Job shops with a main spindle and a sub-spindle need to drill, tap and mill end faces on either side from one turret station. They need a right-angle driven tool holder for a BMT60 turret with two opposite tool outputs. One setter fits it, squares it to the lathe axis and changes tools at the machine. It works in flood coolant and chips. Only one end cuts at a time.

The turret drive gives up to 6,000 rpm and 70 N m. Programs assume that tools turn at drive speed and sit at the same centre height as in the shop's other holders. Coolant must reach either end. One aimable nozzle is supplied; the second outlet takes the shop's 6 mm tube fittings (M12 × 1.5).

| Item | Target or limit |
|---|---|
| Volume | 200 a year |
| Turret station | 60 mm pilot bore; four M12 bolts, rows 73 apart, pitch 65, staggered 12, 20 mm of thread |
| Drive tang | 10 thick, 12 high, on a 28 shaft, tip 60 above the mounting face |
| Turret coolant | 20 bar, at 38 and 15.5 mm from the axis, or at the opposite point; 11 mm seat |
| Turret side face | 49.5 mm from the station axis, free for 15 mm |
| Tool seats | ISO 15488 ER32; nuts tightened to 130 N m |
| Output axis | 70 mm from the mounting face |
| Cutter load | 2 kN sideways, 40 mm ahead of the tool end; 3 kN thrust |
| Length over tool ends, without cutters and nozzle | 190 mm at most |
| Width between neighbouring stations, without nozzle | 105 mm at most |
| Mass without cutters | 10 kg at most |
| Run-out of the collet seats | 0.01 mm at most |
| Turning play, tang to tool | 0.25° at most |
| Bearing life at 6,000 rpm | 2,000 h |

## Design

**Two outputs on one axis**

The drive comes down the pilot and must leave at right angles, both ways, at the same speed. A pair of mitre gears does that. I put both collet seats on one through spindle, so one mesh drives both. The two ends then turn opposite ways as seen from the cutter, and the motor has to reverse for a right-hand tool at the other end. Since only one end cuts at a time, I accept that.

The gears are module 3 with 18 teeth, a 35° spiral and a 13.4 mm face. The mean tooth radius is 22.3 mm, so 70 N m gives 70 / 0.0223 = 3.1 kN at the teeth.

A separate gear keyed to the spindle would be easier to cut. But the tooth roots at the small end are only 29 mm across. With 5 mm of rim, the shaft inside would be 19 mm. A side load of 2 kN on the cutter leaves about 100 N m of bending there, which is 148 MPa before any keyway. I cut the gear on the spindle instead. Its thinnest neck is then 27 mm, with 52 MPa from the same bending and 18 MPa from the torque.

**Getting it together**

A one-piece spindle has to go in from an end. The gear is 54 mm across, so the far half of the housing is bored 55. The near half is bored 51: the spindle's 50 mm collars pass, but the near bearing's cone does not, so pressing the spindle out strips that cone.

The pinion is also 54 across and cannot come down through a 60 mm pilot that holds bearings. In a one-piece body it would have to enter from below, with its bearing seat bored from there through the gear room. I split the body 25 mm below the mounting face. A flange carries the pilot and input shaft, and a head carries the spindle. A 64 mm spigot and one dowel locate them, and seven M6 screws hold them.

The mounting bolts cannot stop in the flange, because the head covers them. They run through both pieces and seat 90 mm below the mounting face, in pockets in the head's sides. M12 × 110 bolts then reach 20 mm into the turret.

**The noses**

A plain ER32 nut screws over the nose and is about 22 mm long. With the spindle's spanner flats behind it, it would have to stand wholly in front of the bearing cover, whose face is 76 mm from the centre. That makes 2 × 98 = 196 mm over the ends, above the limit. I use nuts with an outside thread, M40 × 1.5, sunk into the spindle. The ends come to 170 mm and the cutter sits closer to its bearing.

The spindle's end is now a 45 mm tube with a 40 mm thread inside, too thin for spanner flats. A larger end would not pass the bearings. So a 55 mm ring screws onto each end after bearing and cover, on M45 × 1, with thread lock. It is tightened to 150 N m against the collet nut's 130. It carries flats for a thin 50 mm spanner, so the setter never holds the tang and loads the teeth.

**Bearings and setting**

The spindle runs in two 45 × 68 × 15 taper roller bearings, which take side load and thrust together. Their contact lines meet the axis about 50 mm from the centre, and the side load acts at 125 mm. The worse bearing therefore carries 2 × 175 / 100 = 3.5 kN. With a rating of 34 kN, life is (34 / 3.5)^(10/3), about 1,950 million turns or 5,400 hours, before thrust, preload and tooth load.

The cones sit against the spindle's collars. Each cover holds its cup through a ground spacer. The sum of the two spacers sets the end play; their difference moves the gear and sets the backlash. I draw each at 1.975 mm for 0.05 mm of play, cold and with empty seats. Tight collets swell the journals and a warm spindle grows, and both use up this play.

The input shaft runs in a 30 × 55 × 17 bearing beside the pinion and a 30 × 47 × 12 above. They stand back to back on the two sides of a rib in the flange. A 30 mm spacer between the cones sets their play, and a 2 mm shim behind the lower cup sets the pinion's depth.

**Coolant and chips**

Fittings on the side would add 23.5 mm to a 94 mm body and break the 105 mm width. They go on the ends, where they stay behind the nose faces. Either inlet can be used and the other is plugged. Four 4 mm drillings join both inlets to both outlets. One is slanted by 14°, since a straight one from that inlet would cut into the 38 mm shaft bore.

Each outlet is a swivelling banjo. The far one carries a soft copper tube, 6 × 1, which the setter swivels and bends to its final aim. A blanking cone with an M12 × 1.5 union nut is to come in the box, but it isn't in the model yet. It has to fit either outlet and close the one not in use, which would otherwise spill coolant.

Each nose ring turns in a recess with 0.5 mm of gap. A gutter in the cover catches what it throws off and drains it downward. Behind that sits a seal with two PTFE lips, because the 45 mm land runs at 14 m/s.

**Squaring**

A bar on the flange's near end reaches 11 mm up beside the turret. Two M8 set screws in it, 56 mm apart, push on the turret's side face and turn the holder about its pilot before the bolts are tightened. The near coolant outlet passes through the same bar.

**Making it**

At 200 a year the steel parts are cut from bar, block or tube. Flange and head are pre-hardened 42CrMo4, ground on fits and joint faces, and nickel plated. Shaft and spindle are 16MnCr5: turned, toothed on a five-axis mill, carburised and ground. The spindle's threads stay soft. The gear flanks are polished after hardening and the gears stay a matched pair. Crowning has to absorb the remaining hardening distortion, so each pair's contact pattern is checked. Spacers and shim are hardened bearing steel, ground to length. The nose rings are turned from 42CrMo4 and nitrided; covers, alignment bar and the input seal's ring are C45, turned or milled. Bearings, seals, collet nuts, screws and coolant fittings are bought.

**Order of assembly**

1. Press the far cone onto the spindle, slide the spindle in from the far end and press on the near cone.
2. Fit cups, spacers, covers with seals, and nose rings.
3. Press in the dowel. Wind the pinion, with its lower bearing, into mesh.
4. Lower the flange with its shim over the shaft and screw it down.
5. Add spacer, upper bearing and preload nut. Measure play, backlash and contact, regrind the rings if needed, then lock nut and nose rings.
6. Screw in the input seal's ring, fill with 30 ml of grease and plug.
7. Fit bar, banjos, collet nuts and nozzle. Run in and leak-test.

**Check against the brief**

- Volume: met; every process suits 200 a year.
- Turret station, tang, coolant inlets and side face: met by the drawn sizes. The pilot is 60, the bolts 73 × 65 with 12 of stagger, the tang 10 × 12 with its tip at 60, and the inlets at 38 and 15.5. The bar stands 50 from the axis against 49.5, and 11 high against 15.
- ER32 seats, 70 mm axis, drive speed at both outputs: met.
- Nut torque of 130 N m: to be tested. I estimate that a nose ring with thread lock holds 250 N m.
- 6,000 rpm: to be tested for heat. The spindle bearings run at 56.5 × 6,000 = 339,000 mm/min, which needs a high-speed grease.
- 70 N m: the tang sees about 96 MPa and the neck 18 MPa in shear. The teeth are to be tested. I estimate root stress at 600 to 700 MPa, so 70 N m is a peak, not a load for steady reversing. Tapping and changing ends do reverse it, so this stays open: unless the buyer confirms that such peaks are rare, the gears need a larger module and face, and the head more room for them.
- Cutter load: 52 MPa of bending at the neck from the side load; the whole holder under combined load is to be tested.
- Length: met, 170 mm. The nozzle, which the limit leaves out, reaches about 110 mm from the centre.
- Width: met, 94 mm, or about 97 mm with the far fitting and its union nut swivelled outward.
- Mass: met, about 9 kg with the present bearings; to be worked out again if they or the gears must grow.
- Run-out: to be tested. The cones are ground to 0.005 mm on the spindle's own journals; the bearings add theirs.
- Turning play: to be measured on each holder. Up to 0.06 mm of set backlash, 0.03 from spindle end play and 0.012 from the input shaft make 0.102 mm at 27 mm radius, or 0.22°.
- Coolant at 20 bar: to be tested on each holder. The unused outlet stays open until the blanking cone is drawn and supplied.
- Flood coolant and chips: to be tested, with the spindle turning and standing still. At rest the nose rings throw nothing off, and the seal lips must keep coolant out.
- Bearing life: to be tested under the side load alone, where I estimate 3,000 hours with warm preload. Missed if full side load, thrust and peak torque all last: I estimate 150 million turns with right-hand tools, or about 420 hours. Unless the buyer confirms that these peaks need not last, the spindle bearings need (2,000 / 420)^0.3 = 1.6 times their rating before release, about 54 kN each, and a deeper head and larger covers to hold them. The lower input bearing, at about 1,200 hours when that torque lasts at the near end, must grow too, and the spigot around it. The model doesn't have these changes yet: it still has the present bearings, head, covers and spigot.

Two weak spots remain. The far banjo's port has only about 1.6 mm of wall to the corner bolt hole; the hollow bolt's pull on that wall has to be worked out before release. And long dry runs at top speed warm the spindle and raise its bearing preload; only the run-in will show how far. If it is too far, the spindle spacers must be ground shorter for more end play, and the turning play worked out anew.

design.py (build123d, millimetres) builds the pieces and their assembly, and ends with product, the parts list, where each made piece names the folder of its shop programs. Its other words: bodies: what moves as one, the first standing still; joins: how the copies of a body hold; joints: a tree, each at 0 in the pose drawn; after: joints that move first; holds_by: the pair that keeps a setting, or hand, or load; stops: copies that meet at the end of a range; couples: gears, screws, belts and cables; order: each copy with the way it comes from, and how far; show: about six seconds of the product at work; stands: false if it is held, hung or bolted down; mounted: what a wall, door or bench holds; part_of: the larger machine; yearly: how many are made in a year; spec: the ratings, loads, sizes and flows of such a product; lead: screwed in along its way; fills: oil, gas, sand, potting or vacuum in a vessel, not drawn; tolerances: datums, sizes and fits that matter, by piece. Part 1 of 2:

FILE: design.py
"""Twin-output right-angle driven tool holder: BMT60 shank, two ER32 noses, 1:1, 6000 rpm, 70 N m."""
import math

from build123d import *


CENTRE_HEIGHT = 70  # mounting face to spindle axis
AXIS_Z = 38  # spindle axis above the head's underside
FACE_Z = AXIS_Z + CENTRE_HEIGHT
EDGE = 0.5  # drawn chamfers
BREAK = 0.3  # every other square edge that a hand meets is broken by a cutter; covers and bar are tumbled
FIT, PRESS = 0.02, 0.01  # play of a ground spigot; grip of a k5 bearing journal
RELIEF_W, RELIEF_DEEP = 2, 0.3  # wheel relief at ground shoulders
THREAD_RELIEF, THREAD_UNDER = 3, 0.02  # crests lie under size, so that a bearing passes over them
CORD, GROOVE_W, GROOVE_DEEP = 2, 2.7, 1.5  # radial O-rings

# Taper roller bearings: bore, outside, width, cup's width, roller, number of rollers, cup's angle
LOWER_BEARING = (30, 55, 17, 13, 5.9, 19, 16)  # 32006, C 36 kN
UPPER_BEARING = (30, 47, 12, 9, 4, 23, 11)  # 32906, C 17 kN
SPINDLE_BEARING = (45, 68, 15, 12, 5.2, 27, 12)  # 32909, C 34 kN; n x dm is 340,000, for a high-speed grease
SPACER_T, SPACER_PLAY = 2, 0.1  # rings behind the cups, ground to set mesh and end play
END_PLAY = 0.05  # of the spindle, cold and with empty seats; tight collets and warmth take it up
# Lip seals: shaft, outside, width
INPUT_SEAL, NOSE_SEAL = (28, 40, 7), (45, 58, 7)

# Flange, from the mounting face. BMT60: pilot 60, four M12 on 73 x 65, tang 10
WIDTH, FLANGE_L, FLANGE_T = 94, 100, 25
BEVEL_W, BEVEL_H = 2, 8
PILOT_D, PILOT_H = 60, 46
PILOT_GROOVE_Z = 28
BOLT_D, BOLT_ROWS, BOLT_PITCH, BOLT_STAGGER = 13, 73, 65, 12
BOLTS = [(s * BOLT_ROWS / 2, (e * BOLT_PITCH - s * BOLT_STAGGER) / 2) for s in (-1, 1) for e in (-1, 1)]
M6_CLEAR, SCREW_CBORE, SCREW_SINK, SCREW_L = 6.6, 10.5, 7, 25
SCREWS = [(s * 39.5, s * y) for s in (-1, 1) for y in (11, 43.5)] + [(10, 43.5), (4.5, -43.5), (32, -25.5)]
POCKET_X, POCKET_W, POCKET_END, POCKET_DEEP = 19.5, 16, 32.5, 5.5
SPIGOT_D, SPIGOT_L, SPIGOT_GROOVE_Z = 64, 13, -32
RIB_BORE, RIB_BOTTOM, RIB_TOP = 38, -19, 9  # the rib between the input bearings
CAGE_BORE, CAGE_DEEP = 42, 2  # room for the upper cage
RING_D, RING_PITCH, RING_FLOOR = 52, 1.5, 33.5  # thread set with sealant
DOWEL_AT, DOWEL_D, DOWEL_L = (24, 42), 6, 16
DOWEL_HOLE, DOWEL_FREE = DOWEL_L / 2 + 2, DOWEL_D + FIT  # reamed: H7 in the head, a push fit in the flange

# Coolant
PORTS = [(-38, 15.5), (38, -15.5)]
PORT_D, PORT_SINK, PORT_PLUG_L = 11, 4.2, 8  # depths
GALLERY_D, GALLERY_X, GALLERY_Z, CROSS_ANGLE = 4, -25, -13, 14  # 3 of wall to each bolt, screw and bore
PLUG_D, PLUG_L, PLUG_CORE, PLUG_TAP, SPOT_D, SPOT_DEEP = 5, 5, 4.2, 8.5, 6, 1  # tapped into the ports; plugs set with sealant
NEAR_BANJO_X, FAR_BANJO_X = -8, -24  # the far one stands 1 further in, for a wall beside the corner bolt
BANJO_THREAD, BANJO_TAP = 10, 8.5
CROSS_WAY = Vector(-1, 0, 0).rotate(Axis.Z, CROSS_ANGLE)
CROSS_START, CROSS_BRANCH, CROSS_END = (Vector(PORTS[1]) + CROSS_WAY * (x - PORTS[1][0]) / CROSS_WAY.X for x in (WIDTH / 2, NEAR_BANJO_X, GALLERY_X))
# mouth, direction and depth of each drilling; the first two pass under the ports and are plugged
GALLERIES = [((-WIDTH / 2, PORTS[0][1]), (1, 0), WIDTH / 2 + GALLERY_X),
             ((CROSS_START.X, CROSS_START.Y), (CROSS_WAY.X, CROSS_WAY.Y), (CROSS_END - CROSS_START).length + 1),
             ((NEAR_BANJO_X, -FLANGE_L / 2), (0, 1), FLANGE_L / 2 + CROSS_BRANCH.Y),
             ((GALLERY_X, FLANGE_L / 2), (0, -1), FLANGE_L / 2 - CROSS_END.Y + 1)]

# Alignment bar, from the mounting face and the flange's end
BAR_L, BAR_T, BAR_TOP, BAR_BOTTOM = 78, 11, 11, -24
PAD_W, PAD_H, BAR_RELIEF, BAR_SEAT_TOP = 6, 8, 1.5, -2
ADJUSTERS, ADJUSTER_D, ADJUSTER_L = [(-28, 5), (28, 5)], 8, 8
BAR_SCREWS, BAR_SCREW_D, BAR_SCREW_L = [(-28, -12), (22, -12)], 8, 14
BAR_CLEAR, BAR_CBORE, BAR_SINK, BAR_TAP = 9, 14, 5.5, 10.5
BAR_ORING, BAR_ORING_DEEP = (11, 1.5), 1.15

# Head, from the crossing of the axes
HEAD_L, HEAD_CHAMFER = 138, 7
HEAD_TOP = CENTRE_HEIGHT - FLANGE_T
GEAR_BORE, NEAR_BORE = 55, 51  # the gear passes the first; the second strips the near cone when the spindle is pressed out
SEAT_Y, CAGE_ROOM, CAGE_Y = 50, 66, 47
PINION_ROOM, PINION_FLOOR = 56, 14
CHANNEL_W, BOLT_SEAT = 19, -20  # the heads of the M12 x 110 mounting bolts lie below the gear room
CHANNEL_L = BOLT_PITCH + BOLT_STAGGER + CHANNEL_W
WAIST, WAIST_L, WAIST_TOP, WAIST_R = 62, 46, 25, 10.5
HEAD_TAP, COVER_TAP = 9, 12  # the flange's screws end above the spindle bearings' rooms
GREASE_Y, GREASE_D, GREASE_L = 14, 10, 8  # filling plug under the gears

# Covers, from the head's end face
COVER_W, COVER_H, COVER_T, COVER_CORNER = 78, 76, 7, 7
RIB_W, RIB_L, RIB_H = 5, 58, 3
COVER_PITCH, COVER_CBORE, COVER_SLOT, COVER_SINK, LOW_SCREW_L = (52, 61), 11, 3, 4.5, 12
COVER_SCREWS = [(s * COVER_PITCH[0] / 2, e * COVER_PITCH[1] / 2) for s in (-1, 1) for e in (-1, 1)]
COVER_SLOTS = [Pos(x, y) * Rot(0, 0, math.degrees(math.atan2(x, -y))) for x, y in COVER_SCREWS]  # along the screws' circle
COVER_ORING, COVER_GROOVE_Z, COVER_GROOVE_W, COVER_GROOVE_DEEP = (65.5, 1.5), -3.1, 2.1, 1.2
SEAL_FLOOR, LIP_T, LABYRINTH = 3, 1, 0.5
GUTTER_D, GUTTER_W = 62, 2  # catches what the nose ring throws off
DRAIN_D, DRAIN_Z, DRAIN_L = 2.5, 4.5, 7.5  # from the gutter to the underside

# Spindle, from the crossing of the axes. ISO 15488 ER32 seats; nuts M40 x 1.5
NUT_D, NUT_PITCH, NUT_L = 40, 1.5, 9.5
ER_MOUTH, ER_ANGLE, ER_END, ER_DEEP, MOUTH_Y = 32, 8, 23.5, 38, 68
CONE_END_Y = MOUTH_Y - (ER_MOUTH - ER_END) / 2 / math.tan(math.radians(ER_ANGLE))
JOURNAL, BEARING_Y, COLLAR_D, COLLAR_L = SPINDLE_BEARING[0] + PRESS, 48, 50, 3
CUP_Y = BEARING_Y + SPINDLE_BEARING[2]
LAND_D, LAND_END = NOSE_SEAL[0] - 2 * FIT, 72.5  # the cones slide over the seal lands
BODY_D, BODY_Y, MIDDLE_D, MIDDLE_Y = 38, 27, 31, 21  # the middle passes under the pinion
NECK_D, NECK_L, NECK_R = 27, 3, 0.8  # the tooth gaps run out over it
SPACER_BORE = 62
COVER_SPIGOT = HEAD_L / 2 - CUP_Y - SPACER_T

# Nose rings: labyrinth and spanner flats. They go on after bearings and covers, 150 N m, with thread lock.
# The nut's thread starts behind the ring's lip, not at the nose's face
NOSE_Y, NOSE_D, NOSE_MOUTH, NOSE_EDGE = 85, 55, 40.5, 0.8
NOSE_THREAD, NOSE_PITCH, NOSE_RUN_OUT, NOSE_LIP = 45, 1, 0.6, 2.5
NOSE_BACK, SPINDLE_END = HEAD_L / 2 + SEAL_FLOOR + LIP_T + LABYRINTH, NOSE_Y - NOSE_LIP
FLATS, FLAT_W, FLAT_Y, FLAT_TURN = 50, 4.5, 81.5, 50  # for a thin 50 spanner, in front of the ribs

# Spiral mitre gears, cut on spindle and input shaft, from the cones' apex
MODULE, TEETH, PRESSURE, SPIRAL, BACKLASH, CROWN, TIP_RELIEF = 3, 18, 20, 35, 0.06, 0.01, 0.015
ADDENDUM, DEDENDUM = 0.85 * MODULE, 1.1 * MODULE
GEAR_D, GEAR_FRONT, GEAR_BACK = 54, 17.5, 32
CONE_L = MODULE * TEETH / math.sqrt(2)
FACE_W = CONE_L - GEAR_FRONT * math.sqrt(2)

# Input shaft, from the cones' apex
SHAFT_D, TANG_T, TANG_H, TANG_TIP, TANG_CHAMFER, TANG_ROOT, CENTRE_D = 28, 10, 12, CENTRE_HEIGHT + 60, 1, 1, 5
PRELOAD_THREAD, PRELOAD_PITCH, RUN_OUT, PRELOAD_D, PRELOAD_L = 30, 1, 0.8, 40, 9  # nut set with thread lock
NOTCH_D, NOTCH_CIRCLE, NOTCH_DEEP = 5, 41, 4  # for a socket wrench
INPUT_JOURNAL, UPPER_SEAT = LOWER_BEARING[0] + PRESS, UPPER_BEARING[0] - PRESS  # the nut slides the upper cone
LOWER_Z, UPPER_Z = GEAR_BACK + LOWER_BEARING[2], CENTRE_HEIGHT + RIB_TOP  # the cups' backs
PRELOAD_Z = UPPER_Z + UPPER_BEARING[2]
THREAD_END = PRELOAD_Z + PRELOAD_L + 1
INPUT_SPACER_D, SPACER_LAND, SHIM_BORE = 35, 4, 48

# Retaining ring, from its top
RING_TOP, RING_HOLE, PIN_D, PIN_CIRCLE, PIN_DEEP, RING_TURN = PILOT_H - 0.5, 31, 4, 43, 2.5, 64
RING_L, RING_LIP = RING_TOP - RING_FLOOR, 4

# Banjo fittings for 6 tube (24 degree cone, M12 x 1.5) and the nozzle
BANJO_D, BANJO_L, COLLAR_T, WASHER_T, BANJO_BOLT_L, HEX = 14.5, 16, 2, 1, 26, 14
STUB_D, STUB_L, STUB_Z, TUBE_SEAT, UNION_AT, UNION_L = 12, 18.5, 8.5, 11.5, 11.5, 14
BANJO_TILT = 16
TUBE_D, TUBE_WALL, TUBE_R, TUBE_LEG = 6, 1, 15, 31
TUBE_AIM = [(60, 26, -16.5), (34, 46.5, -32)]  # second bend and tip, from the tube's seat


def section(*corners):
    """Half section of a turned piece from (diameter, z) or (diameter, z, chamfer), as (radius, z)."""
    points, out = [Vector(c[0] / 2, c[1]) for c in corners], []
    for k, (p, c) in enumerate(zip(points, corners)):
        sides = (points[k - 1], points[(k + 1) % len(points)])
        out += [p + (q - p).normalized() * c[2] for q in sides] if len(c) > 2 else [p]
    return [(p.X, p.Y) for p in out]


def groove(d, z, width, deep):
    """Corners of a groove in diameter d that runs from z to z + width; deep < 0 in a bore."""
    return [(d, z), (d - 2 * deep, z), (d - 2 * deep, z + width), (d, z + width)]


def drilled(d, depth):
    """A blind hole down from z = 0 that ends in the drill's point."""
    with BuildPart() as hole:
        with BuildSketch(Plane.XZ):
            Polygon(*section((0, 0), (d, 0), (d, -depth), (0, -depth - 0.18 * d)), align=None)
        revolve(axis=Axis.Z)
    return hole.part


def tapped(d, pitch, depth):
    """A blind thread down from z = 0, with its core hole two pitches deeper."""
    with BuildPart() as hole:
        Cylinder(d / 2, depth, align=HANGING)
        add(drilled(d - pitch, depth + 2 * pitch))
    return hole.part


def facing(x, y, z, way):
    """A place at (x, y, z) whose z axis points along `way`."""
    return Plane((x, y, z), x_dir=(0, 0, 1) if way[0] else (1, 0, 0), z_dir=way).location


STANDING, HANGING = (Align.CENTER, Align.CENTER, Align.MIN), (Align.CENTER, Align.CENTER, Align.MAX)
GALLERY_MOUTHS = [facing(x, y, GALLERY_Z, (-u, -v, 0)) for (x, y), (u, v), _ in GALLERIES]
PLUG_SEATS = [mouth * Pos(0, 0, -SPOT_DEEP) for mouth in GALLERY_MOUTHS[:2]]
GREASE_PORT = facing(0, GREASE_Y, -AXIS_Z, (0, 0, -1))


def make_flange():
    bottom = -FLANGE_T - SPIGOT_L
    with BuildPart() as flange:
        Box(WIDTH, FLANGE_L, FLANGE_T, align=HANGING)
        with BuildSketch(Plane.XZ):  # bevels along the sides
            for s in (-1, 1):
                Polygon(*[(s * x, z) for x, z in ((WIDTH / 2, 0), (WIDTH / 2 - BEVEL_W, 0), (WIDTH / 2, -BEVEL_H))][::s], align=None)
        extrude(amount=FLANGE_L, both=True, mode=Mode.SUBTRACT)
        with BuildSketch(Plane.XZ):  # spigot and pilot
            Polygon(*section((0, bottom), (SPIGOT_D - FIT, bottom, 1), *groove(SPIGOT_D - FIT, SPIGOT_GROOVE_Z, GROOVE_W, GROOVE_DEEP - FIT / 2),
                             *groove(SPIGOT_D - FIT, -FLANGE_T - RELIEF_W, RELIEF_W, RELIEF_DEEP)[:3],
                             *groove(PILOT_D, 0, RELIEF_W, RELIEF_DEEP)[1:], *groove(PILOT_D, PILOT_GROOVE_Z, GROOVE_W, GROOVE_DEEP),
                             (PILOT_D, PILOT_H, EDGE), (0, PILOT_H)), align=None)
        revolve(axis=Axis.Z)
        with BuildSketch(Plane.XZ):  # bearing seats and the ring's thread
            Polygon(*section((0, bottom), (LOWER_BEARING[1], bottom), (LOWER_BEARING[1], RIB_BOTTOM), (RIB_BORE, RIB_BOTTOM),
                             (RIB_BORE, RIB_TOP - CAGE_DEEP), (CAGE_BORE, RIB_TOP - CAGE_DEEP), (CAGE_BORE, RIB_TOP),
                             (UPPER_BEARING[1], RIB_TOP), (UPPER_BEARING[1], RING_FLOOR, EDGE),
                             *groove(RING_D, RING_FLOOR, THREAD_RELIEF, -RELIEF_DEEP)[1:], (RING_D, PILOT_H), (0, PILOT_H)), align=None)
        revolve(axis=Axis.Z, mode=Mode.SUBTRACT)
        with BuildSketch():  # edge pockets
            with Locations(*[(s * POCKET_X, -s * FLANGE_L / 2) for s in (-1, 1)]):
                SlotOverall(FLANGE_L - 2 * POCKET_END, POCKET_W, rotation=90)
        extrude(amount=-POCKET_DEEP, mode=Mode.SUBTRACT)
        with Locations(*BOLTS):
            Hole(BOLT_D / 2)
        with Locations(*SCREWS):
            CounterBoreHole(M6_CLEAR / 2, SCREW_CBORE / 2, SCREW_SINK)
        with Locations(*PORTS):
            Cylinder(PORT_D / 2, PORT_SINK, align=HANGING, mode=Mode.SUBTRACT)
            add(tapped(6, 1, PORT_SINK + PORT_PLUG_L + 1.5), mode=Mode.SUBTRACT)
        for mouth, (_, _, depth) in zip(GALLERY_MOUTHS, GALLERIES):
            add(mouth * drilled(GALLERY_D, depth), mode=Mode.SUBTRACT)
        with Locations(*PLUG_SEATS):
            Cylinder(SPOT_D / 2, 3 * SPOT_DEEP, align=STANDING, mode=Mode.SUBTRACT)
            Cylinder(PLUG_D / 2, PLUG_TAP, align=HANGING, mode=Mode.SUBTRACT)
            add(drilled(PLUG_CORE, PLUG_TAP + 2), mode=Mode.SUBTRACT)
        with Locations(facing(FAR_BANJO_X, FLANGE_L / 2, GALLERY_Z, (0, 1, 0))):  # the far banjo's port
            CounterBoreHole((BANJO_THREAD - 1) / 2, BANJO_THREAD / 2, BANJO_TAP, BANJO_TAP + 2)
        with Locations(*[facing(x, -FLANGE_L / 2, z, (0, -1, 0)) for x, z in BAR_SCREWS]):
            add(tapped(BAR_SCREW_D, 1.25, BAR_TAP), mode=Mode.SUBTRACT)
        add(facing(*DOWEL_AT, -FLANGE_T, (0, 0, -1)) * drilled(DOWEL_FREE, DOWEL_HOLE), mode=Mode.SUBTRACT)
    return flange.part


def make_head():
    with BuildPart() as head:
        with Locations((0, 0, -AXIS_Z)):
            Box(WIDTH, HEAD_L, AXIS_Z + HEAD_TOP, align=STANDING)
        chamfer(head.edges().filter_by(Axis.Z), HEAD_CHAMFER)
        with BuildSketch(Plane.YZ):  # chamfers over the ends
            with Locations(*[(s * HEAD_L / 2, HEAD_TOP) for s in (-1, 1)]):
                RegularPolygon(HEAD_CHAMFER, 4)
        extrude(amount=WIDTH, both=True, mode=Mode.SUBTRACT)
        with BuildSketch(Plane.XZ):  # chamfers along the underside
            with Locations(*[(s * WIDTH / 2, -AXIS_Z) for s in (-1, 1)]):
                RegularPolygon(HEAD_CHAMFER, 4)
        extrude(amount=HEAD_L, both=True, mode=Mode.SUBTRACT)
        with BuildSketch(Plane.XY.offset(BOLT_SEAT)):  # room for the bolts' heads
            with Locations(*[(s * (BOLT_ROWS - CHANNEL_W + WIDTH) / 2, 0) for s in (-1, 1)]):
                RectangleRounded(WIDTH, CHANNEL_L, CHANNEL_W / 2)
        extrude(amount=-BOLT_SEAT - AXIS_Z, mode=Mode.SUBTRACT)
        for s, bore in ((-1, NEAR_BORE), (1, GEAR_BORE)):
            with BuildSketch(Plane.YZ.offset(s * WAIST / 2)):  # waist
                with Locations((-s * BOLT_STAGGER / 2, -AXIS_Z)):
                    RectangleRounded(WAIST_L, 2 * (AXIS_Z + WAIST_TOP), WAIST_R)
            extrude(amount=s * WIDTH, mode=Mode.SUBTRACT)
            with Locations(facing(0, s * HEAD_L / 2, 0, (0, s, 0))):
                Hole(bore / 2, HEAD_L / 2)
                CounterBoreHole(CAGE_ROOM / 2, SPINDLE_BEARING[1] / 2, HEAD_L / 2 - SEAT_Y, HEAD_L / 2 - CAGE_Y)
                CounterSinkHole(SPINDLE_BEARING[1] / 2, SPINDLE_BEARING[1] / 2 + 1, 2, 90)
                with Locations(*COVER_SCREWS):
                    add(tapped(6, 1, COVER_TAP), mode=Mode.SUBTRACT)
        with Locations((0, 0, HEAD_TOP)):
            CounterBoreHole(PINION_ROOM / 2, SPIGOT_D / 2, SPIGOT_L + 1, HEAD_TOP - PINION_FLOOR)
            CounterSinkHole(SPIGOT_D / 2, SPIGOT_D / 2 + 1, 2, 90)
            with Locations(*BOLTS):
                Hole(BOLT_D / 2, HEAD_TOP - BOLT_SEAT)
            with Locations(*SCREWS):
                add(tapped(6, 1, HEAD_TAP), mode=Mode.SUBTRACT)
            with Locations(DOWEL_AT):
                add(drilled(DOWEL_D, DOWEL_HOLE), mode=Mode.SUBTRACT)
        with Locations(GREASE_PORT):
            Hole(GREASE_D / 2, AXIS_Z / 2)
    return head.part


SLOPE = (CONE_L - ADDENDUM) / (CONE_L + ADDENDUM)
# The gear blank: toe, face cone, rim and back cone
BLANK = [(2 * GEAR_FRONT / SLOPE, GEAR_FRONT), (GEAR_D, GEAR_D / 2 * SLOPE), (GEAR_D, MODULE * TEETH - GEAR_D / 2), (2 * (MODULE * TEETH - GEAR_BACK), GEAR_BACK)]


def tooth_gap(hand):
    """One gap: spherical involute flanks on a logarithmic spiral, crowned and relieved at the tip, lofted through level sections."""
    pitch, twist = math.pi / 4, hand * math.tan(math.radians(SPIRAL)) * math.sqrt(2)
    base = math.asin(math.sin(pitch) * math.cos(math.atan(math.tan(math.radians(PRESSURE)) / math.cos(math.radians(SPIRAL)))))
    tip, root = math.atan(ADDENDUM / CONE_L), math.atan(DEDENDUM / CONE_L)

    def involute(cone):
        return math.acos(math.cos(cone) / math.cos(base)) / math.sin(base) - math.acos(math.tan(base) / math.tan(cone))

    def point(z, cone, side):
        along, mean = z / math.cos(cone), CONE_L - FACE_W / 2
        ease = CROWN * (2 * (along - mean) / FACE_W) ** 2 + TIP_RELIEF * max(0, (cone - pitch) / tip) ** 2
        half = side and (math.pi / 2 + BACKLASH / 2 / MODULE) / TEETH + involute(cone) - involute(pitch) + ease / z
        turn = side * half + twist * math.log(along / mean)
        return z * math.tan(cone) * math.cos(turn), z * math.tan(cone) * math.sin(turn)

    heights = (-0.85, -0.5, 0, 0.5, 1.1)  # of the addendum
    with BuildPart() as gap:
        for z in range(17, 32, 2):
            left, right = ([point(z, pitch + k * tip, side) for k in heights] for side in (-1, 1))
            with BuildSketch(Plane.XY.offset(z)):
                with BuildLine():
                    add([Edge.make_spline([Vector(p) for p in flank], parameters=list(heights)) for flank in (left, right)])
                    Line(left[-1], right[-1])
                    ThreePointArc(right[0], point(z, pitch - root, 0), left[0])
                make_face()
        loft()
    return gap.part


def make_input_shaft():
    with BuildPart() as shaft:
        with BuildSketch(Plane.XZ):
            Polygon(*section((0, GEAR_FRONT), *BLANK, (INPUT_JOURNAL, GEAR_BACK), (INPUT_JOURNAL, LOWER_Z + SPACER_LAND),
                             *groove(UPPER_SEAT, LOWER_Z + SPACER_LAND, UPPER_Z - LOWER_Z - 2 * SPACER_LAND, RELIEF_DEEP)[1:],
                             *groove(UPPER_SEAT, PRELOAD_Z - 1, RELIEF_W, RUN_OUT)[:3], (PRELOAD_THREAD - THREAD_UNDER, PRELOAD_Z + 1),
                             (PRELOAD_THREAD - THREAD_UNDER, THREAD_END - 1), (SHAFT_D, THREAD_END),
                             (SHAFT_D, TANG_TIP, TANG_CHAMFER), (0, TANG_TIP)), align=None)
            with Locations((INPUT_JOURNAL / 2, GEAR_BACK + RELIEF_W / 2)):  # round undercut behind the pinion
                Circle(RELIEF_W / 2, mode=Mode.SUBTRACT)
        revolve(axis=Axis.Z)
        with BuildSketch(Plane.XZ):  # the tang's flats and chamfers
            with Locations(*[(s * (TANG_T + SHAFT_D) / 2, TANG_TIP) for s in (-1, 1)]):
                RectangleRounded(SHAFT_D, 2 * TANG_H, TANG_ROOT)
            with Locations(*[(s * TANG_T / 2, TANG_TIP) for s in (-1, 1)]):
                RegularPolygon(TANG_CHAMFER, 4)
        extrude(amount=SHAFT_D, both=True, mode=Mode.SUBTRACT)
        with Locations((0, 0, TANG_TIP), facing(0, 0, GEAR_FRONT, (0, 0, -1))):  # centre holes
            CounterSinkHole(1, CENTRE_D / 2, 3, 60)
            add(drilled(2, 5), mode=Mode.SUBTRACT)
        with PolarLocations(0, TEETH, 90):
            add(tooth_gap(1), mode=Mode.SUBTRACT)
    return shaft.part


# One end of the spindle, from its collar over journal, seal land and both threads into the collet cone
SPINDLE_NOSE = [(COLLAR_D, BEARING_Y - COLLAR_L), (COLLAR_D, BEARING_Y), (JOURNAL, BEARING_Y), (JOURNAL, CUP_Y),
                (LAND_D, CUP_Y + 1), *groove(LAND_D, LAND_END, RELIEF_W, NOSE_RUN_OUT)[:3], (NOSE_THREAD - THREAD_UNDER, LAND_END + RELIEF_W),
                (NOSE_THREAD - THREAD_UNDER, SPINDLE_END, EDGE), (NUT_D, SPINDLE_END), *groove(NUT_D, MOUTH_Y + THREAD_RELIEF, -THREAD_RELIEF, -RELIEF_DEEP)[:3],
                (ER_MOUTH, MOUTH_Y), (ER_END, CONE_END_Y), (ER_END, MOUTH_Y - ER_DEEP), (0, MOUTH_Y - ER_DEEP)]
# From the near collar under the pinion to the gear's toe
SPINDLE_WAIST = [(BODY_D, COLLAR_L + COLLAR_D - BODY_D - BEARING_Y), (BODY_D, -BODY_Y), (MIDDLE_D, -MIDDLE_Y),
                 (MIDDLE_D, GEAR_FRONT - NECK_L - MIDDLE_D + NECK_D), (NECK_D, GEAR_FRONT - NECK_L), (NECK_D, GEAR_FRONT)]
SPINDLE_HUB = (BLANK[-1][0], BEARING_Y - COLLAR_L - COLLAR_D + BLANK[-1][0])


def make_spindle():
    """One piece with its gear, so that both cones and journals are ground on one axis."""
    with BuildPart() as spindle:
        with BuildSketch(Plane.XZ) as half:
            Polygon(*section(*[(d, -z, *edge) for d, z, *edge in SPINDLE_NOSE[::-1]], *SPINDLE_WAIST, *BLANK, SPINDLE_HUB, *SPINDLE_NOSE), align=None)
            fillet(half.vertices().sort_by_distance((NECK_D / 2, GEAR_FRONT))[0], NECK_R)
            with Locations(*[(JOURNAL / 2, s * (BEARING_Y + RELIEF_W / 2)) for s in (-1, 1)]):  # round undercuts at the collars
                Circle(RELIEF_W / 2, mode=Mode.SUBTRACT)
        revolve(axis=Axis.Z)
        with PolarLocations(0, TEETH, 180 / TEETH - 90):
            add(tooth_gap(-1), mode=Mode.SUBTRACT)
    return spindle.part


def make_nose_ring():
    """Its lip seats on the spindle's end."""
    with BuildPart() as ring:
        with BuildSketch(Plane.XZ):
            Polygon(*section((NOSE_THREAD, NOSE_BACK), (NOSE_D, NOSE_BACK, 0.2), (NOSE_D, NOSE_Y, NOSE_EDGE), (NOSE_MOUTH, NOSE_Y, NOSE_EDGE), (NOSE_MOUTH, SPINDLE_END),
                             *groove(NOSE_THREAD, SPINDLE_END, -RELIEF_W, -RELIEF_DEEP)[1:]), align=None)
        revolve(axis=Axis.Z)
        with BuildSketch(Plane.XZ), Locations(*[(s * (FLATS + NOSE_D) / 2, FLAT_Y) for s in (-1, 1)]):
            RectangleRounded(NOSE_D, FLAT_W, EDGE)
        extrude(amount=NOSE_D, both=True, mode=Mode.SUBTRACT)
    return ring.part


def make_cover():
    with BuildPart() as cover:
        Box(COVER_W, COVER_H, COVER_T, align=STANDING)
        chamfer(cover.edges().filter_by(Axis.Z), COVER_CORNER)
        with Locations(*[(s * (COVER_W - RIB_W) / 2, 0, COVER_T) for s in (-1, 1)]):
            Box(RIB_W, RIB_L, RIB_H, align=STANDING)
        with BuildSketch(Plane.XZ):  # spigot; it bears on the bearing's cup, through the spacer
            d = SPINDLE_BEARING[1] - 2 * FIT
            Polygon(*section((0, -COVER_SPIGOT), (d, -COVER_SPIGOT, 0.3), *groove(d, COVER_GROOVE_Z, COVER_GROOVE_W, COVER_GROOVE_DEEP - FIT), (d, 0), (0, 0)), align=None)
        revolve(axis=Axis.Z)
        with BuildSketch(Plane.XZ):  # seal bore, labyrinth and gutter
            lip, recess, floor = NOSE_SEAL[0] + 2 * LABYRINTH, NOSE_D + 2 * LABYRINTH, SEAL_FLOOR + LIP_T
            Polygon(*section((0, -COVER_SPIGOT), (NOSE_SEAL[1] + 2 * EDGE, -COVER_SPIGOT), (NOSE_SEAL[1], 1.5 - COVER_SPIGOT), (NOSE_SEAL[1], SEAL_FLOOR), (lip, SEAL_FLOOR),
                             (lip, floor), (GUTTER_D, floor), (GUTTER_D, floor + GUTTER_W), (recess, floor + GUTTER_W), (recess, COVER_T), (0, COVER_T)), align=None)
        revolve(axis=Axis.Z, mode=Mode.SUBTRACT)
        add(facing(0, COVER_H / 2, DRAIN_Z, (0, 1, 0)) * drilled(DRAIN_D, DRAIN_L), mode=Mode.SUBTRACT)
        for width, depth in ((COVER_CBORE, COVER_SINK), (M6_CLEAR, COVER_T)):
            with BuildSketch(Plane.XY.offset(COVER_T)), Locations(*COVER_SLOTS):
                SlotCenterToCenter(COVER_SLOT, width)
            extrude(amount=-depth, mode=Mode.SUBTRACT)
    return cover.part


def make_retaining_ring():
    with BuildPart() as ring:
        with BuildSketch(Plane.XZ):
            Polygon(*section((RING_HOLE, 0, EDGE), (RING_D, 0, 1), (RING_D, -RING_L, 1), (INPUT_SEAL[1] + 2 * EDGE, -RING_L), (INPUT_SEAL[1], 1 - RING_L),
                             (INPUT_SEAL[1], -RING_LIP), (RING_HOLE, -RING_LIP)), align=None)
        revolve(axis=Axis.Z)
        with PolarLocations(PIN_CIRCLE / 2, 4):
            add(drilled(PIN_D, PIN_DEEP), mode=Mode.SUBTRACT)
    return ring.part


def make_preload_nut():
    with BuildPart() as nut:
        Cylinder(PRELOAD_D / 2, PRELOAD_L, align=STANDING)
        Hole(PRELOAD_THREAD / 2)
        chamfer(nut.edges().filter_by(GeomType.CIRCLE).group_by(SortBy.RADIUS)[-1], EDGE)
        with Locations((0, 0, PRELOAD_L)), PolarLocations(NOTCH_CIRCLE / 2, 4):
            Hole(NOTCH_D / 2, NOTCH_DEEP)
    return nut.part


def make_ring(bore, outside, length):
    """Spacers, shims and sealing rings."""
    with BuildPart() as ring:
        Cylinder(outside / 2, length, align=STANDING)
        Hole(bore / 2)
    return ring.part


INPUT_SPACER = (UPPER_BEARING[0] + SPACER_PLAY, INPUT_SPACER_D, UPPER_Z - LOWER_Z)
SPINDLE_SPACER = (SPACER_BORE, SPINDLE_BEARING[1] - SPACER_PLAY, SPACER_T - END_PLAY / 2)
PINION_SHIM = (SHIM_BORE, LOWER_BEARING[1] - SPACER_PLAY, CENTRE_HEIGHT + RIB_BOTTOM - LOWER_Z)


def make_input_spacer():
    return make_ring(*INPUT_SPACER)


def make_spindle_spacer():
    return make_ring(*SPINDLE_SPACER)


def make_pinion_shim():
    """Its chamfers clear the ground corner of the seat, either way up."""
    with BuildPart() as shim:
        add(make_ring(*PINION_SHIM))
        chamfer(shim.edges().filter_by(GeomType.CIRCLE).group_by(SortBy.RADIUS)[-1], EDGE)
    return shim.part


def make_alignment_bar():
    """z = 0 is the seat on the flange, y runs up the holder."""
    with BuildPart() as bar:
        with Locations((0, (BAR_TOP + BAR_BOTTOM) / 2)):
            Box(BAR_L, BAR_TOP - BAR_BOTTOM, BAR_T, align=STANDING)
        chamfer(bar.edges().group_by(Axis.Z)[-1], 1)
        with BuildSketch():  # relieved but for the two pads
            with Locations((0, BAR_SEAT_TOP)):
                Rectangle(BAR_L, BAR_TOP - BAR_SEAT_TOP, align=(Align.CENTER, Align.MIN))
            with Locations(*[(s * (BAR_L - PAD_W) / 2, BAR_TOP - PAD_H / 2) for s in (-1, 1)]):
                Rectangle(PAD_W, PAD_H, mode=Mode.SUBTRACT)
        extrude(amount=BAR_RELIEF, mode=Mode.SUBTRACT)
        with Locations(*ADJUSTERS):
            Hole(ADJUSTER_D / 2)
        with Locations(*[(x, y, BAR_T) for x, y in BAR_SCREWS]):
            CounterBoreHole(BAR_CLEAR / 2, BAR_CBORE / 2, BAR_SINK)
        with Locations(facing(NEAR_BANJO_X, GALLERY_Z, 0, (0, 0, -1))):
            CounterBoreHole(BANJO_THREAD / 2, BAR_ORING[0] / 2 + BAR_ORING[1], BAR_ORING_DEEP)
    return bar.part


TILT = Vector(1, 0, 0).rotate(Axis.Y, -BANJO_TILT)
TUBE_CORNERS = [Vector(), TILT * TUBE_LEG, *map(Vector, TUBE_AIM)]


def make_nozzle_tube():
    with BuildPart() as tube:
        with BuildLine():
            FilletPolyline(*TUBE_CORNERS, radius=TUBE_R)
        with BuildSketch(Plane((0, 0, 0), z_dir=TILT)):
            Circle(TUBE_D / 2)
            Circle(TUBE_D / 2 - TUBE_WALL, mode=Mode.SUBTRACT)
        sweep()
    return tube.part


# ---- Bought parts

def raceway(bore, outside, width, cup, roller, rollers, angle):
    """A roller's own taper, the lean of its axis, and where the bearing's cones meet."""
    mean = (bore + outside) / 4
    taper = math.radians(angle) * roller / (2 * mean + roller)
    lean = math.radians(angle) - taper
    return taper, lean, 0.47 * width - mean / math.tan(lean)


def make_outer_ring(*bearing):
    """The cup; its back, the thick face, lies on z = 0."""
    _, outside, _, cup, *_ = bearing
    taper, lean, apex = raceway(*bearing)
    with BuildPart() as ring:
        with BuildSketch(Plane.XZ):
            Polygon(*section((outside, 0, EDGE), (outside, cup, 0.3), *[(2 * (z - apex) * math.tan(lean + taper) + 0.08, z) for z in (cup, 0)]), align=None)
        revolve(axis=Axis.Z)
    return ring.part


def make_inner_ring(*bearing):
    # Rollers and cage are one body with the cone
    bore, outside, width, _, roller, rollers, _ = bearing
    taper, lean, apex = raceway(*bearing)
    low, high = ((2 * (z - apex) * math.tan(lean - taper) + 0.1, z) for z in (0.13 * width, 0.81 * width))
    cage = [(2 * (z - apex) * math.tan(lean) + 0.4 * roller, z) for z in (0.06 * width, 0.88 * width)]
    middle, long = (bore + outside) / 4 / math.sin(lean), 0.66 * width
    with BuildPart() as ring:
        with BuildSketch(Plane.XZ):
            Polygon(*section((bore, 0, 0.3), (low[0] + 0.24 * roller, 0), (low[0] + 0.24 * roller, low[1]), low, high,
                             (high[0] + 0.7 * roller, high[1]), (high[0] + 0.7 * roller, width), (bore, width, EDGE)), align=None)
            Polygon(*section(*cage, *[(d - 0.24 * roller, z) for d, z in cage[::-1]]), align=None)
        revolve(axis=Axis.Z)
        with PolarLocations(0, rollers), Locations(Pos(0, 0, apex) * Rot(0, math.degrees(lean), 0) * Pos(0, 0, middle)):
            Cone((middle - long / 2) * math.tan(taper), (middle + long / 2) * math.tan(taper), long)
    return ring.part


def make_lip_seal(shaft, outside, width):
    """The air side lies on z = 0. DIN 3760: the case is over size and the lip under."""
    shaft, outside = shaft - 0.6, outside + 0.25
    case = [(outside - 1, 0), (outside, 0.7), (outside, width), (outside - 2.5, width), (outside - 2.5, 2)]
    lip = [(shaft + 4, 2), (shaft + 5, width - 1), (shaft + 3, width - 0.4), (shaft, width - 2), (shaft + 3, 0)]
    with BuildPart() as seal:
        with BuildSketch(Plane.XZ):
            Polygon(*section(*case, *lip), align=None)
        revolve(axis=Axis.Z)
    return seal.part


def make_twin_seal(shaft, outside, width):
    """The air side lies on z = 0. One lip faces the coolant and one the grease."""
    shaft, outside = shaft - 0.6, outside + 0.25
    lip = [(shaft, 1.5), (shaft + 1.6, 0.8), (shaft + 7, width / 2 - 1), (shaft + 7, 0), (outside - 1, 0), (outside, 0.7)]
    with BuildPart() as seal:
        with BuildSketch(Plane.XZ):
            Polygon(*section((shaft + 4, width / 2), *lip, *[(d, width - z) for d, z in lip[::-1]]), align=None)
        revolve(axis=Axis.Z)
    return seal.part


def make_o_ring(bore, cord):
    with BuildPart() as ring:
        Torus((bore + cord) / 2, cord / 2)
    return ring.part


def make_screw(d, length, head_d, head_h, key):
    """Socket screw; a set screw has head_h = 0."""
    with BuildPart() as screw:
        Cylinder(d / 2, length, align=HANGING)
        chamfer(screw.edges().sort_by(Axis.Z)[0], 0.6)
        if head_h:
            Cylinder(head_d / 2, head_h, align=STANDING)
            chamfer(screw.edges().sort_by(Axis.Z)[-1], EDGE)
        with BuildSketch(Plane.XY.offset(head_h)):
            RegularPolygon(key / 2, 6, major_radius=False)
        extrude(amount=-0.55 * (head_h or length), mode=Mode.SUBTRACT)
    return screw.part


def make_dowel():
    with BuildPart() as pin:
        with BuildSketch(Plane.XZ):
            Polygon(*section((0, 0), (DOWEL_D - 0.6, 0), (DOWEL_D + PRESS, 1.2), (DOWEL_D + PRESS, DOWEL_L, 0.3), (0, DOWEL_L)), align=None)
        revolve(axis=Axis.Z)
    return pin.part


def make_collet_nut():
    """ERA32: a 30 degree seat for the collet's nose, an off-centre lip for its groove, six wrench notches."""
    lip = 1.5  # ISO 15488: a gripping collet holds the nut 5.3 off the mouth, and closes by 1 in 4.4 of that
    with BuildPart() as nut:
        with BuildSketch(Plane.XZ):
            Polygon(*section((30, 0), (NUT_D, 0, EDGE), (NUT_D, NUT_L, EDGE), (27, NUT_L), (27, lip + 5.5), (33.4, lip), (30, lip)), align=None)
        revolve(axis=Axis.Z)
        with Locations((0.9, 0)):
            Cylinder(16, lip, align=STANDING, mode=Mode.SUBTRACT)
        with Locations((0, 0, NUT_L)), PolarLocations(18.5, 6, 10):
            Cylinder(2.5, 3, align=HANGING, mode=Mode.SUBTRACT)
    return nut.part


def make_banjo():
    with BuildPart() as banjo:
        Cylinder(BANJO_D / 2, BANJO_L, align=STANDING)
        chamfer(banjo.edges().filter_by(GeomType.CIRCLE), EDGE)
        with BuildSketch(Plane.XZ.shift_origin((0, 0, STUB_Z))):  # threaded stub
            Polygon((0, 0), *[(z, r) for r, z in section((10, 0), (10, 10), (STUB_D, 11), (STUB_D, STUB_L, 0.8), (0, STUB_L))], align=None)
        revolve(axis=Axis((0, 0, STUB_Z), (1, 0, 0)))
        with BuildSketch(Plane.XZ.shift_origin((0, 0, STUB_Z))):  # passage, tube seat and cone
            Polygon((0, 0), *[(z, r) for r, z in section((4, 0), (4, TUBE_SEAT), (TUBE_D, TUBE_SEAT), (TUBE_D, STUB_L - 5), (8.1, STUB_L), (0, STUB_L))], align=None)
        revolve(axis=Axis((0, 0, STUB_Z), (1, 0, 0)), mode=Mode.SUBTRACT)
        Hole(BANJO_THREAD / 2 + 0.1)
        with Locations((0, 0, STUB_Z)):  # ring chamber
            Cylinder(6.2, 9, mode=Mode.SUBTRACT)
    return banjo.part


def hexagon(height):
    """A hexagon with turned corners."""
    with BuildPart() as blank:
        Cylinder(HEX / math.sqrt(3) + 0.1, height, align=STANDING)
        chamfer(blank.edges().filter_by(GeomType.CIRCLE), 0.7, 1.1)
        with BuildSketch():
            RegularPolygon(HEX / 2, 6, major_radius=False)
        extrude(amount=height, mode=Mode.INTERSECT)
    return blank.part


def make_hollow_bolt():
    eye = COLLAR_T + STUB_Z - BANJO_SEAT
    with BuildPart() as bolt:
        add(hexagon(4.5))
        Cylinder(BANJO_THREAD / 2, BANJO_BOLT_L, align=HANGING)
        with Locations((0, 0, eye + 3)):
            Cylinder(2.75, BANJO_BOLT_L, align=HANGING, mode=Mode.SUBTRACT)
        with Locations((0, 0, eye)):
            Cylinder(2.2, 2 * BANJO_THREAD, rotation=(0, 90, 0), mode=Mode.SUBTRACT)
    return bolt.part


def make_union_nut():
    with BuildPart() as nut:
        add(hexagon(UNION_L))
        with BuildSketch(Plane.XZ):
            Polygon(*section((0, 0), (STUB_D, 0), (STUB_D, 9), (9.4, 10.5), (TUBE_D + 0.4, 12), (TUBE_D + 0.4, UNION_L), (0, UNION_L)), align=None)
        revolve(axis=Axis.Z, mode=Mode.SUBTRACT)
    return nut.part


def make_ferrule():
    """From the stub's end: its nose lies in the cone, its back in the nut."""
    with BuildPart() as ferrule:
        with BuildSketch(Plane.XZ):
            Polygon(*section((TUBE_D, -3), (6.84, -3), (8.1, 0), (8.1, 1), (9.4, 1), (9.4, 3.5), (6.4, 5), (TUBE_D, 5)), align=None)
        revolve(axis=Axis.Z)
    return ferrule.part

BANJO_SEAT = COLLAR_T + BANJO_L + WASHER_T
CENTRE, FACE = Pos(0, 0, AXIS_Z), Pos(0, 0, FACE_Z)
ENDS = [facing(0, 0, AXIS_Z, (0, 1, 0)) * Rot(0, turn, 0) for turn in (0, 180)]  # far and near nose; y points down
COVERS = [end * Pos(0, 0, HEAD_L / 2) for end in ENDS]
BAR = facing(0, -FLANGE_L / 2, FACE_Z, (0, -1, 0))
BANJOS = [Plane((FAR_BANJO_X, FLANGE_L / 2, FACE_Z + GALLERY_Z), x_dir=TILT, z_dir=(0, 1, 0)).location, BAR * Pos(NEAR_BANJO_X, GALLERY_Z, BAR_T)]
STUB = BANJOS[0] * Pos(0, 0, COLLAR_T + STUB_Z) * Rot(0, 90, 0)
FLIP = Rot(180, 0, 0)

if __name__ == "__main__":
    outer, inner = make_outer_ring(*SPINDLE_BEARING), make_inner_ring(*SPINDLE_BEARING)
    cover, low_screw, banjo, nose_ring = make_cover(), make_screw(6, LOW_SCREW_L, 10, 4, 4), make_banjo(), make_nose_ring()
    assembly = Compound(children=[
        CENTRE * make_head(),  # Head-1
        FACE * make_flange(),  # Flange-1
        *[FACE * Pos(x, y, -SCREW_SINK) * make_screw(6, SCREW_L, 10, 6, 5) for x, y in SCREWS],  # Flange screw
        FACE * Pos(*DOWEL_AT, -FLANGE_T - DOWEL_L / 2) * make_dowel(),  # Dowel-1
        FACE * Pos(0, 0, PILOT_GROOVE_Z + GROOVE_W / 2) * make_o_ring(PILOT_D - 2 * GROOVE_DEEP, CORD),  # Pilot O-ring-1
        FACE * Pos(0, 0, SPIGOT_GROOVE_Z + GROOVE_W / 2) * make_o_ring(SPIGOT_D - 2 * GROOVE_DEEP, CORD),  # Body O-ring-1
        CENTRE * make_input_shaft(),  # Input shaft-1
        CENTRE * Pos(0, 0, LOWER_Z) * make_pinion_shim(),  # Pinion shim-1
        CENTRE * Pos(0, 0, LOWER_Z) * FLIP * make_outer_ring(*LOWER_BEARING),  # Lower bearing outer ring-1
        CENTRE * Pos(0, 0, LOWER_Z) * FLIP * make_inner_ring(*LOWER_BEARING),  # Lower bearing inner ring-1
        CENTRE * Pos(0, 0, LOWER_Z) * make_input_spacer(),  # Input spacer-1
        CENTRE * Pos(0, 0, UPPER_Z) * make_outer_ring(*UPPER_BEARING),  # Upper bearing outer ring-1
        CENTRE * Pos(0, 0, UPPER_Z) * make_inner_ring(*UPPER_BEARING),  # Upper bearing inner ring-1
        CENTRE * Pos(0, 0, PRELOAD_Z) * make_preload_nut(),  # Preload nut-1
        FACE * Pos(0, 0, RING_TOP) * Rot(0, 0, RING_TURN) * make_retaining_ring(),  # Retaining ring-1
        FACE * Pos(0, 0, RING_TOP - RING_LIP) * FLIP * make_lip_seal(*INPUT_SEAL),  # Input seal-1
        ENDS[0] * make_spindle(),  # Spindle-1
        *[end * Pos(0, 0, CUP_Y) * FLIP * outer for end in ENDS],  # Spindle bearing outer ring
        *[end * Pos(0, 0, CUP_Y) * FLIP * inner for end in ENDS],  # Spindle bearing inner ring
        *[end * Pos(0, 0, CUP_Y) * make_spindle_spacer() for end in ENDS],  # Spindle spacer
        *[end * Rot(0, 0, FLAT_TURN) * nose_ring for end in ENDS],  # Nose ring
        *[end * Pos(0, 0, MOUTH_Y) * make_collet_nut() for end in ENDS],  # Collet nut
        CENTRE * GREASE_PORT * make_screw(GREASE_D, GREASE_L, 0, 0, 5),  # Grease plug-1
        *[at * cover for at in COVERS],  # Cover
        *[at * Pos(0, 0, SEAL_FLOOR) * FLIP * make_twin_seal(*NOSE_SEAL) for at in COVERS],  # Nose seal
        *[at * Pos(0, 0, COVER_GROOVE_Z + COVER_GROOVE_W / 2) * make_o_ring(*COVER_ORING) for at in COVERS],  # Cover O-ring
        *[at * Pos(x, y, COVER_T - COVER_SINK) * low_screw for at in COVERS for x, y in COVER_SCREWS],  # Cover screw
        BAR * make_alignment_bar(),  # Alignment bar-1
        *[BAR * Pos(x, y, BAR_T - BAR_SINK) * make_screw(BAR_SCREW_D, BAR_SCREW_L, 13, 5, 5) for x, y in BAR_SCREWS],  # Bar screw
        *[BAR * Pos(x, y, BAR_T) * make_screw(ADJUSTER_D, ADJUSTER_L, 0, 0, 4) for x, y in ADJUSTERS],  # Adjusting screw
        BAR * Pos(NEAR_BANJO_X, GALLERY_Z, BAR_ORING_DEEP / 2) * make_o_ring(*BAR_ORING),  # Bar O-ring-1
        FACE * Pos(*PORTS[1], -PORT_SINK) * make_screw(6, PORT_PLUG_L, 10, 4, 4),  # Port plug-1
        *[FACE * seat * make_screw(PLUG_D, PLUG_L, 0, 0, 2.5) for seat in PLUG_SEATS],  # Gallery plug
        *[at * make_ring(10.2, 15, COLLAR_T) for at in BANJOS],  # Sealing collar
        *[at * Pos(0, 0, COLLAR_T) * banjo for at in BANJOS],  # Banjo
        *[at * Pos(0, 0, COLLAR_T + BANJO_L) * make_ring(10.2, 13.5, WASHER_T) for at in BANJOS],  # Sealing ring
        *[at * Pos(0, 0, BANJO_SEAT) * make_hollow_bolt() for at in BANJOS],  # Hollow bolt
        STUB * Pos(0, 0, STUB_L) * make_ferrule(),  # Ferrule-1
        STUB * Pos(0, 0, UNION_AT) * make_union_nut(),  # Union nut-1
        Pos((STUB * Pos(0, 0, TUBE_SEAT)).position) * make_nozzle_tube(),  # Nozzle tube-1
    ])


def thread(male, d, pitch, start, end):
    """A thread along z, or between two points."""
    start, end = ([0, 0, p] if isinstance(p, (int, float)) else list(p) for p in (start, end))
    return {"male": male, "d": d, "pitch": pitch, "from": start, "to": end}


def made(folder, material, finish, *threads):
    return {"folder": folder, "material": material, "finish": finish, **({"threads": list(threads)} if threads else {})}


def bought(name, material, finish, *threads):
    return {"bought": name, "material": material, "finish": finish, **({"threads": list(threads)} if threads else {})}


def screw(name, on, at, way, pitch, start, end):
    """A body that turns on its thread from `start` until it comes off at `end`, both in mm."""
    return {"name": name, "type": "screw", "on": on, "moves": name, "at": at, "axis": way, "pitch": pitch,
            "range": [360 * start / pitch, 360 * end / pitch], "comes_out": True}


def put(*copies, way=(0, 0, 1), travel=60):
    return {"put": list(copies), "from": list(way), "travel": travel}


def copies(name, count, first=1):
    return [f"{name}-{k}" for k in range(first, first + count)]


def rings(bearing, k=1):
    return f"{bearing} bearing outer ring-{k}", f"{bearing} bearing inner ring-{k}"


def end_steps(k, way, first):
    """Spacer, cover and nose ring go on from outside and come off again with the bearings in place."""
    inward = [-v for v in way]
    cover_steps = [{"put": [f"Cover-{k}"]}, put(f"Nose seal-{k}", way=inward, travel=20), put(f"Cover O-ring-{k}", way=inward, travel=15)]
    return [put(f"Spindle spacer-{k}", way=way, travel=30), {"group": f"cover {k}", "steps": cover_steps}, put(f"@cover {k}", way=way, travel=30),
            put(*copies("Cover screw", 4, first), way=way, travel=30), put(f"Nose ring-{k}", way=way, travel=20)]


def banjo_steps(k, way):
    return [put(f"{name}-{k}", way=way, travel=35) for name in ("Sealing collar", "Banjo", "Sealing ring", "Hollow bolt")]


ALLOY, CASE, RACE, STEEL = "alloy steel 42CrMo4", "case-hardening steel 16MnCr5", "bearing steel 100Cr6", "steel C45"
BLACK, GROUND, ZINC = "blackened steel", "ground steel", "zinc steel"
FAR, NEAR, DOWN = (0, 1, 0), (0, -1, 0), (0, 0, -1)
SPINDLE_THREADS = [t for s in (1, -1) for t in (thread(False, NUT_D, NUT_PITCH, s * SPINDLE_END, s * (MOUTH_Y + THREAD_RELIEF)),
                                                thread(True, NOSE_THREAD, NOSE_PITCH, s * SPINDLE_END, s * (LAND_END + RELIEF_W)))]
BEARINGS = {"Lower": "32006, 30 x 55 x 17", "Upper": "32906, 30 x 47 x 12", "Spindle": "32909, 45 x 68 x 15"}
SWIVELS = [(-176, 12), (-223, 43)]  # degrees, until a banjo or its tube meets the body
ADJUSTER_IN = BAR_T - ADJUSTER_L + 1  # until the tip stands 1 past the pads, on the turret's side
INLET = [*PORTS[0], FACE_Z - PORT_SINK - 1]

product = {
    "name": "Twin-output driven tool holder BMT60, 2 x ER32",
    "yearly": 200,
    "part_of": "CNC lathe turret",
    "pieces": {
        "Head": made("head", ALLOY, "nickel"),
        "Flange": made("flange", ALLOY, "nickel", thread(False, RING_D, RING_PITCH, PILOT_H, RING_FLOOR + THREAD_RELIEF)),
        "Input shaft": made("input_shaft", CASE, GROUND, thread(True, PRELOAD_THREAD, PRELOAD_PITCH, THREAD_END, PRELOAD_Z + 1)),
        "Input spacer": made("input_spacer", RACE, GROUND),
        "Preload nut": made("preload_nut", ALLOY, BLACK, thread(False, PRELOAD_THREAD, PRELOAD_PITCH, 0, PRELOAD_L)),
        "Retaining ring": made("retaining_ring", STEEL, BLACK, thread(True, RING_D, RING_PITCH, 0, -RING_L)),
        "Spindle": made("spindle", CASE, GROUND, *SPINDLE_THREADS),
        "Nose ring": made("nose_ring", ALLOY, GROUND, thread(False, NOSE_THREAD, NOSE_PITCH, NOSE_BACK, SPINDLE_END - RELIEF_W)),
        "Pinion shim": made("pinion_shim", RACE, GROUND),
        "Spindle spacer": made("spindle_spacer", RACE, GROUND),
        "Cover": made("cover", STEEL, "nickel"),
        "Alignment bar": made("alignment_bar", STEEL, "nickel"),
        "Nozzle tube": made("nozzle_tube", "copper", "copper"),
        **{f"{name} bearing {ring} ring": bought(f"taper roller bearing {size}, P4", RACE, GROUND)
           for name, size in BEARINGS.items() for ring in ("outer", "inner")},
        "Input seal": bought("rotary shaft seal 28 x 40 x 7, type A, FKM", "rubber FKM", "black rubber"),
        "Nose seal": bought("rotary shaft seal 45 x 58 x 7, two opposed PTFE lips, dry running to 25 m/s", "rubber FKM case, PTFE lips", "black rubber"),
        "Pilot O-ring": {"bought": "ORING 57x2"},
        "Body O-ring": {"bought": "ORING 61x2"},
        "Cover O-ring": {"bought": "ORING 65.5x1.5"},
        "Bar O-ring": {"bought": "ORING 11x1.5"},
        "Dowel": bought("hardened dowel pin 6 m6 x 16, steel, ISO 8734", "hardened steel, 60 HRC", GROUND),
        "Flange screw": {"bought": f"ISO4762 M6x{SCREW_L}", "finish": BLACK},
        "Grease plug": bought("taper screw plug DIN906 M10x1, steel, hexagon socket 5", "mild steel S235", BLACK, thread(True, GREASE_D, 1, 0, -GREASE_L)),
        "Adjusting screw": {"bought": "ISO4026 M8x8", "finish": BLACK},
        "Gallery plug": {"bought": "ISO4026 M5x5", "finish": BLACK},
        "Cover screw": bought("low head socket screw DIN 7984 M6x12, 10.9", ALLOY, BLACK, thread(True, 6, 1, 0, -LOW_SCREW_L)),
        "Bar screw": bought("low head socket screw DIN 7984 M8x14, 10.9", ALLOY, BLACK, thread(True, BAR_SCREW_D, 1.25, 0, -BAR_SCREW_L)),
        "Port plug": bought("low head socket screw DIN 7984 M6x8, with thread sealant", ALLOY, BLACK, thread(True, 6, 1, 0, -PORT_PLUG_L)),
        "Collet nut": bought("collet nut ERA32, outside thread M40x1.5", "hardened steel", BLACK, thread(True, NUT_D, NUT_PITCH, 0, NUT_L)),
        "Banjo": bought("banjo body for M10x1 bolt, 6 mm tube, 24 deg cone", "steel", ZINC, thread(True, STUB_D, 1.5, (11, 0, STUB_Z), (STUB_L, 0, STUB_Z))),
        "Hollow bolt": bought("hollow banjo bolt M10x1 x 26", "steel", ZINC, thread(True, BANJO_THREAD, 1, 10 - BANJO_BOLT_L, -BANJO_BOLT_L)),
        "Sealing collar": bought("edge sealing ring 10 x 15 x 2, for M10 banjo", "steel", ZINC),
        "Sealing ring": bought("flat sealing ring DIN 7603 10 x 13.5 x 1, aluminium, for M10", "aluminium, soft", "aluminium"),
        "Union nut": bought("union nut DIN 3870 6L, M12x1.5", "steel", ZINC, thread(False, STUB_D, 1.5, 0, 9)),
        "Ferrule": bought("cutting ring DIN 3861 6L", "brass", "brass"),
    },
    "bodies": {
        "frame": ["Head-1"],
        "input": ["Input shaft-1", "Input spacer-1", "Preload nut-1", rings("Lower")[1], rings("Upper")[1]],
        "spindle": ["Spindle-1", *copies("Nose ring", 2), *copies("Spindle bearing inner ring", 2)],
        "far nut": ["Collet nut-1"],
        "near nut": ["Collet nut-2"],
        "far banjo": ["Banjo-1", "Ferrule-1", "Union nut-1", "Nozzle tube-1"],  # the nut stays tight and the soft tube as bent
        "near banjo": ["Banjo-2"],
        "far bolt": ["Hollow bolt-1"],
        "near bolt": ["Hollow bolt-2"],
        **{f"adjuster {k}": [f"Adjusting screw-{k}"] for k in (1, 2)},
    },
    "joins": [
        ["Dowel-1", "Head-1", "press"], ["Input seal-1", "Retaining ring-1", "press"],
        ["Ferrule-1", "Nozzle tube-1", "crimp"],  # the union nut makes the ring bite into the tube
        *[[f"Nose seal-{k}", f"Cover-{k}", "press"] for k in (1, 2)],
        [rings("Lower")[1], "Input shaft-1", "press"],
        *[[rings("Spindle", k)[1], "Spindle-1", "press"] for k in (1, 2)],
        *[[f"Nose ring-{k}", "Spindle-1", "glue"] for k in (1, 2)],  # removable thread lock: the ring holds 250 N m against the nut's 130
    ],
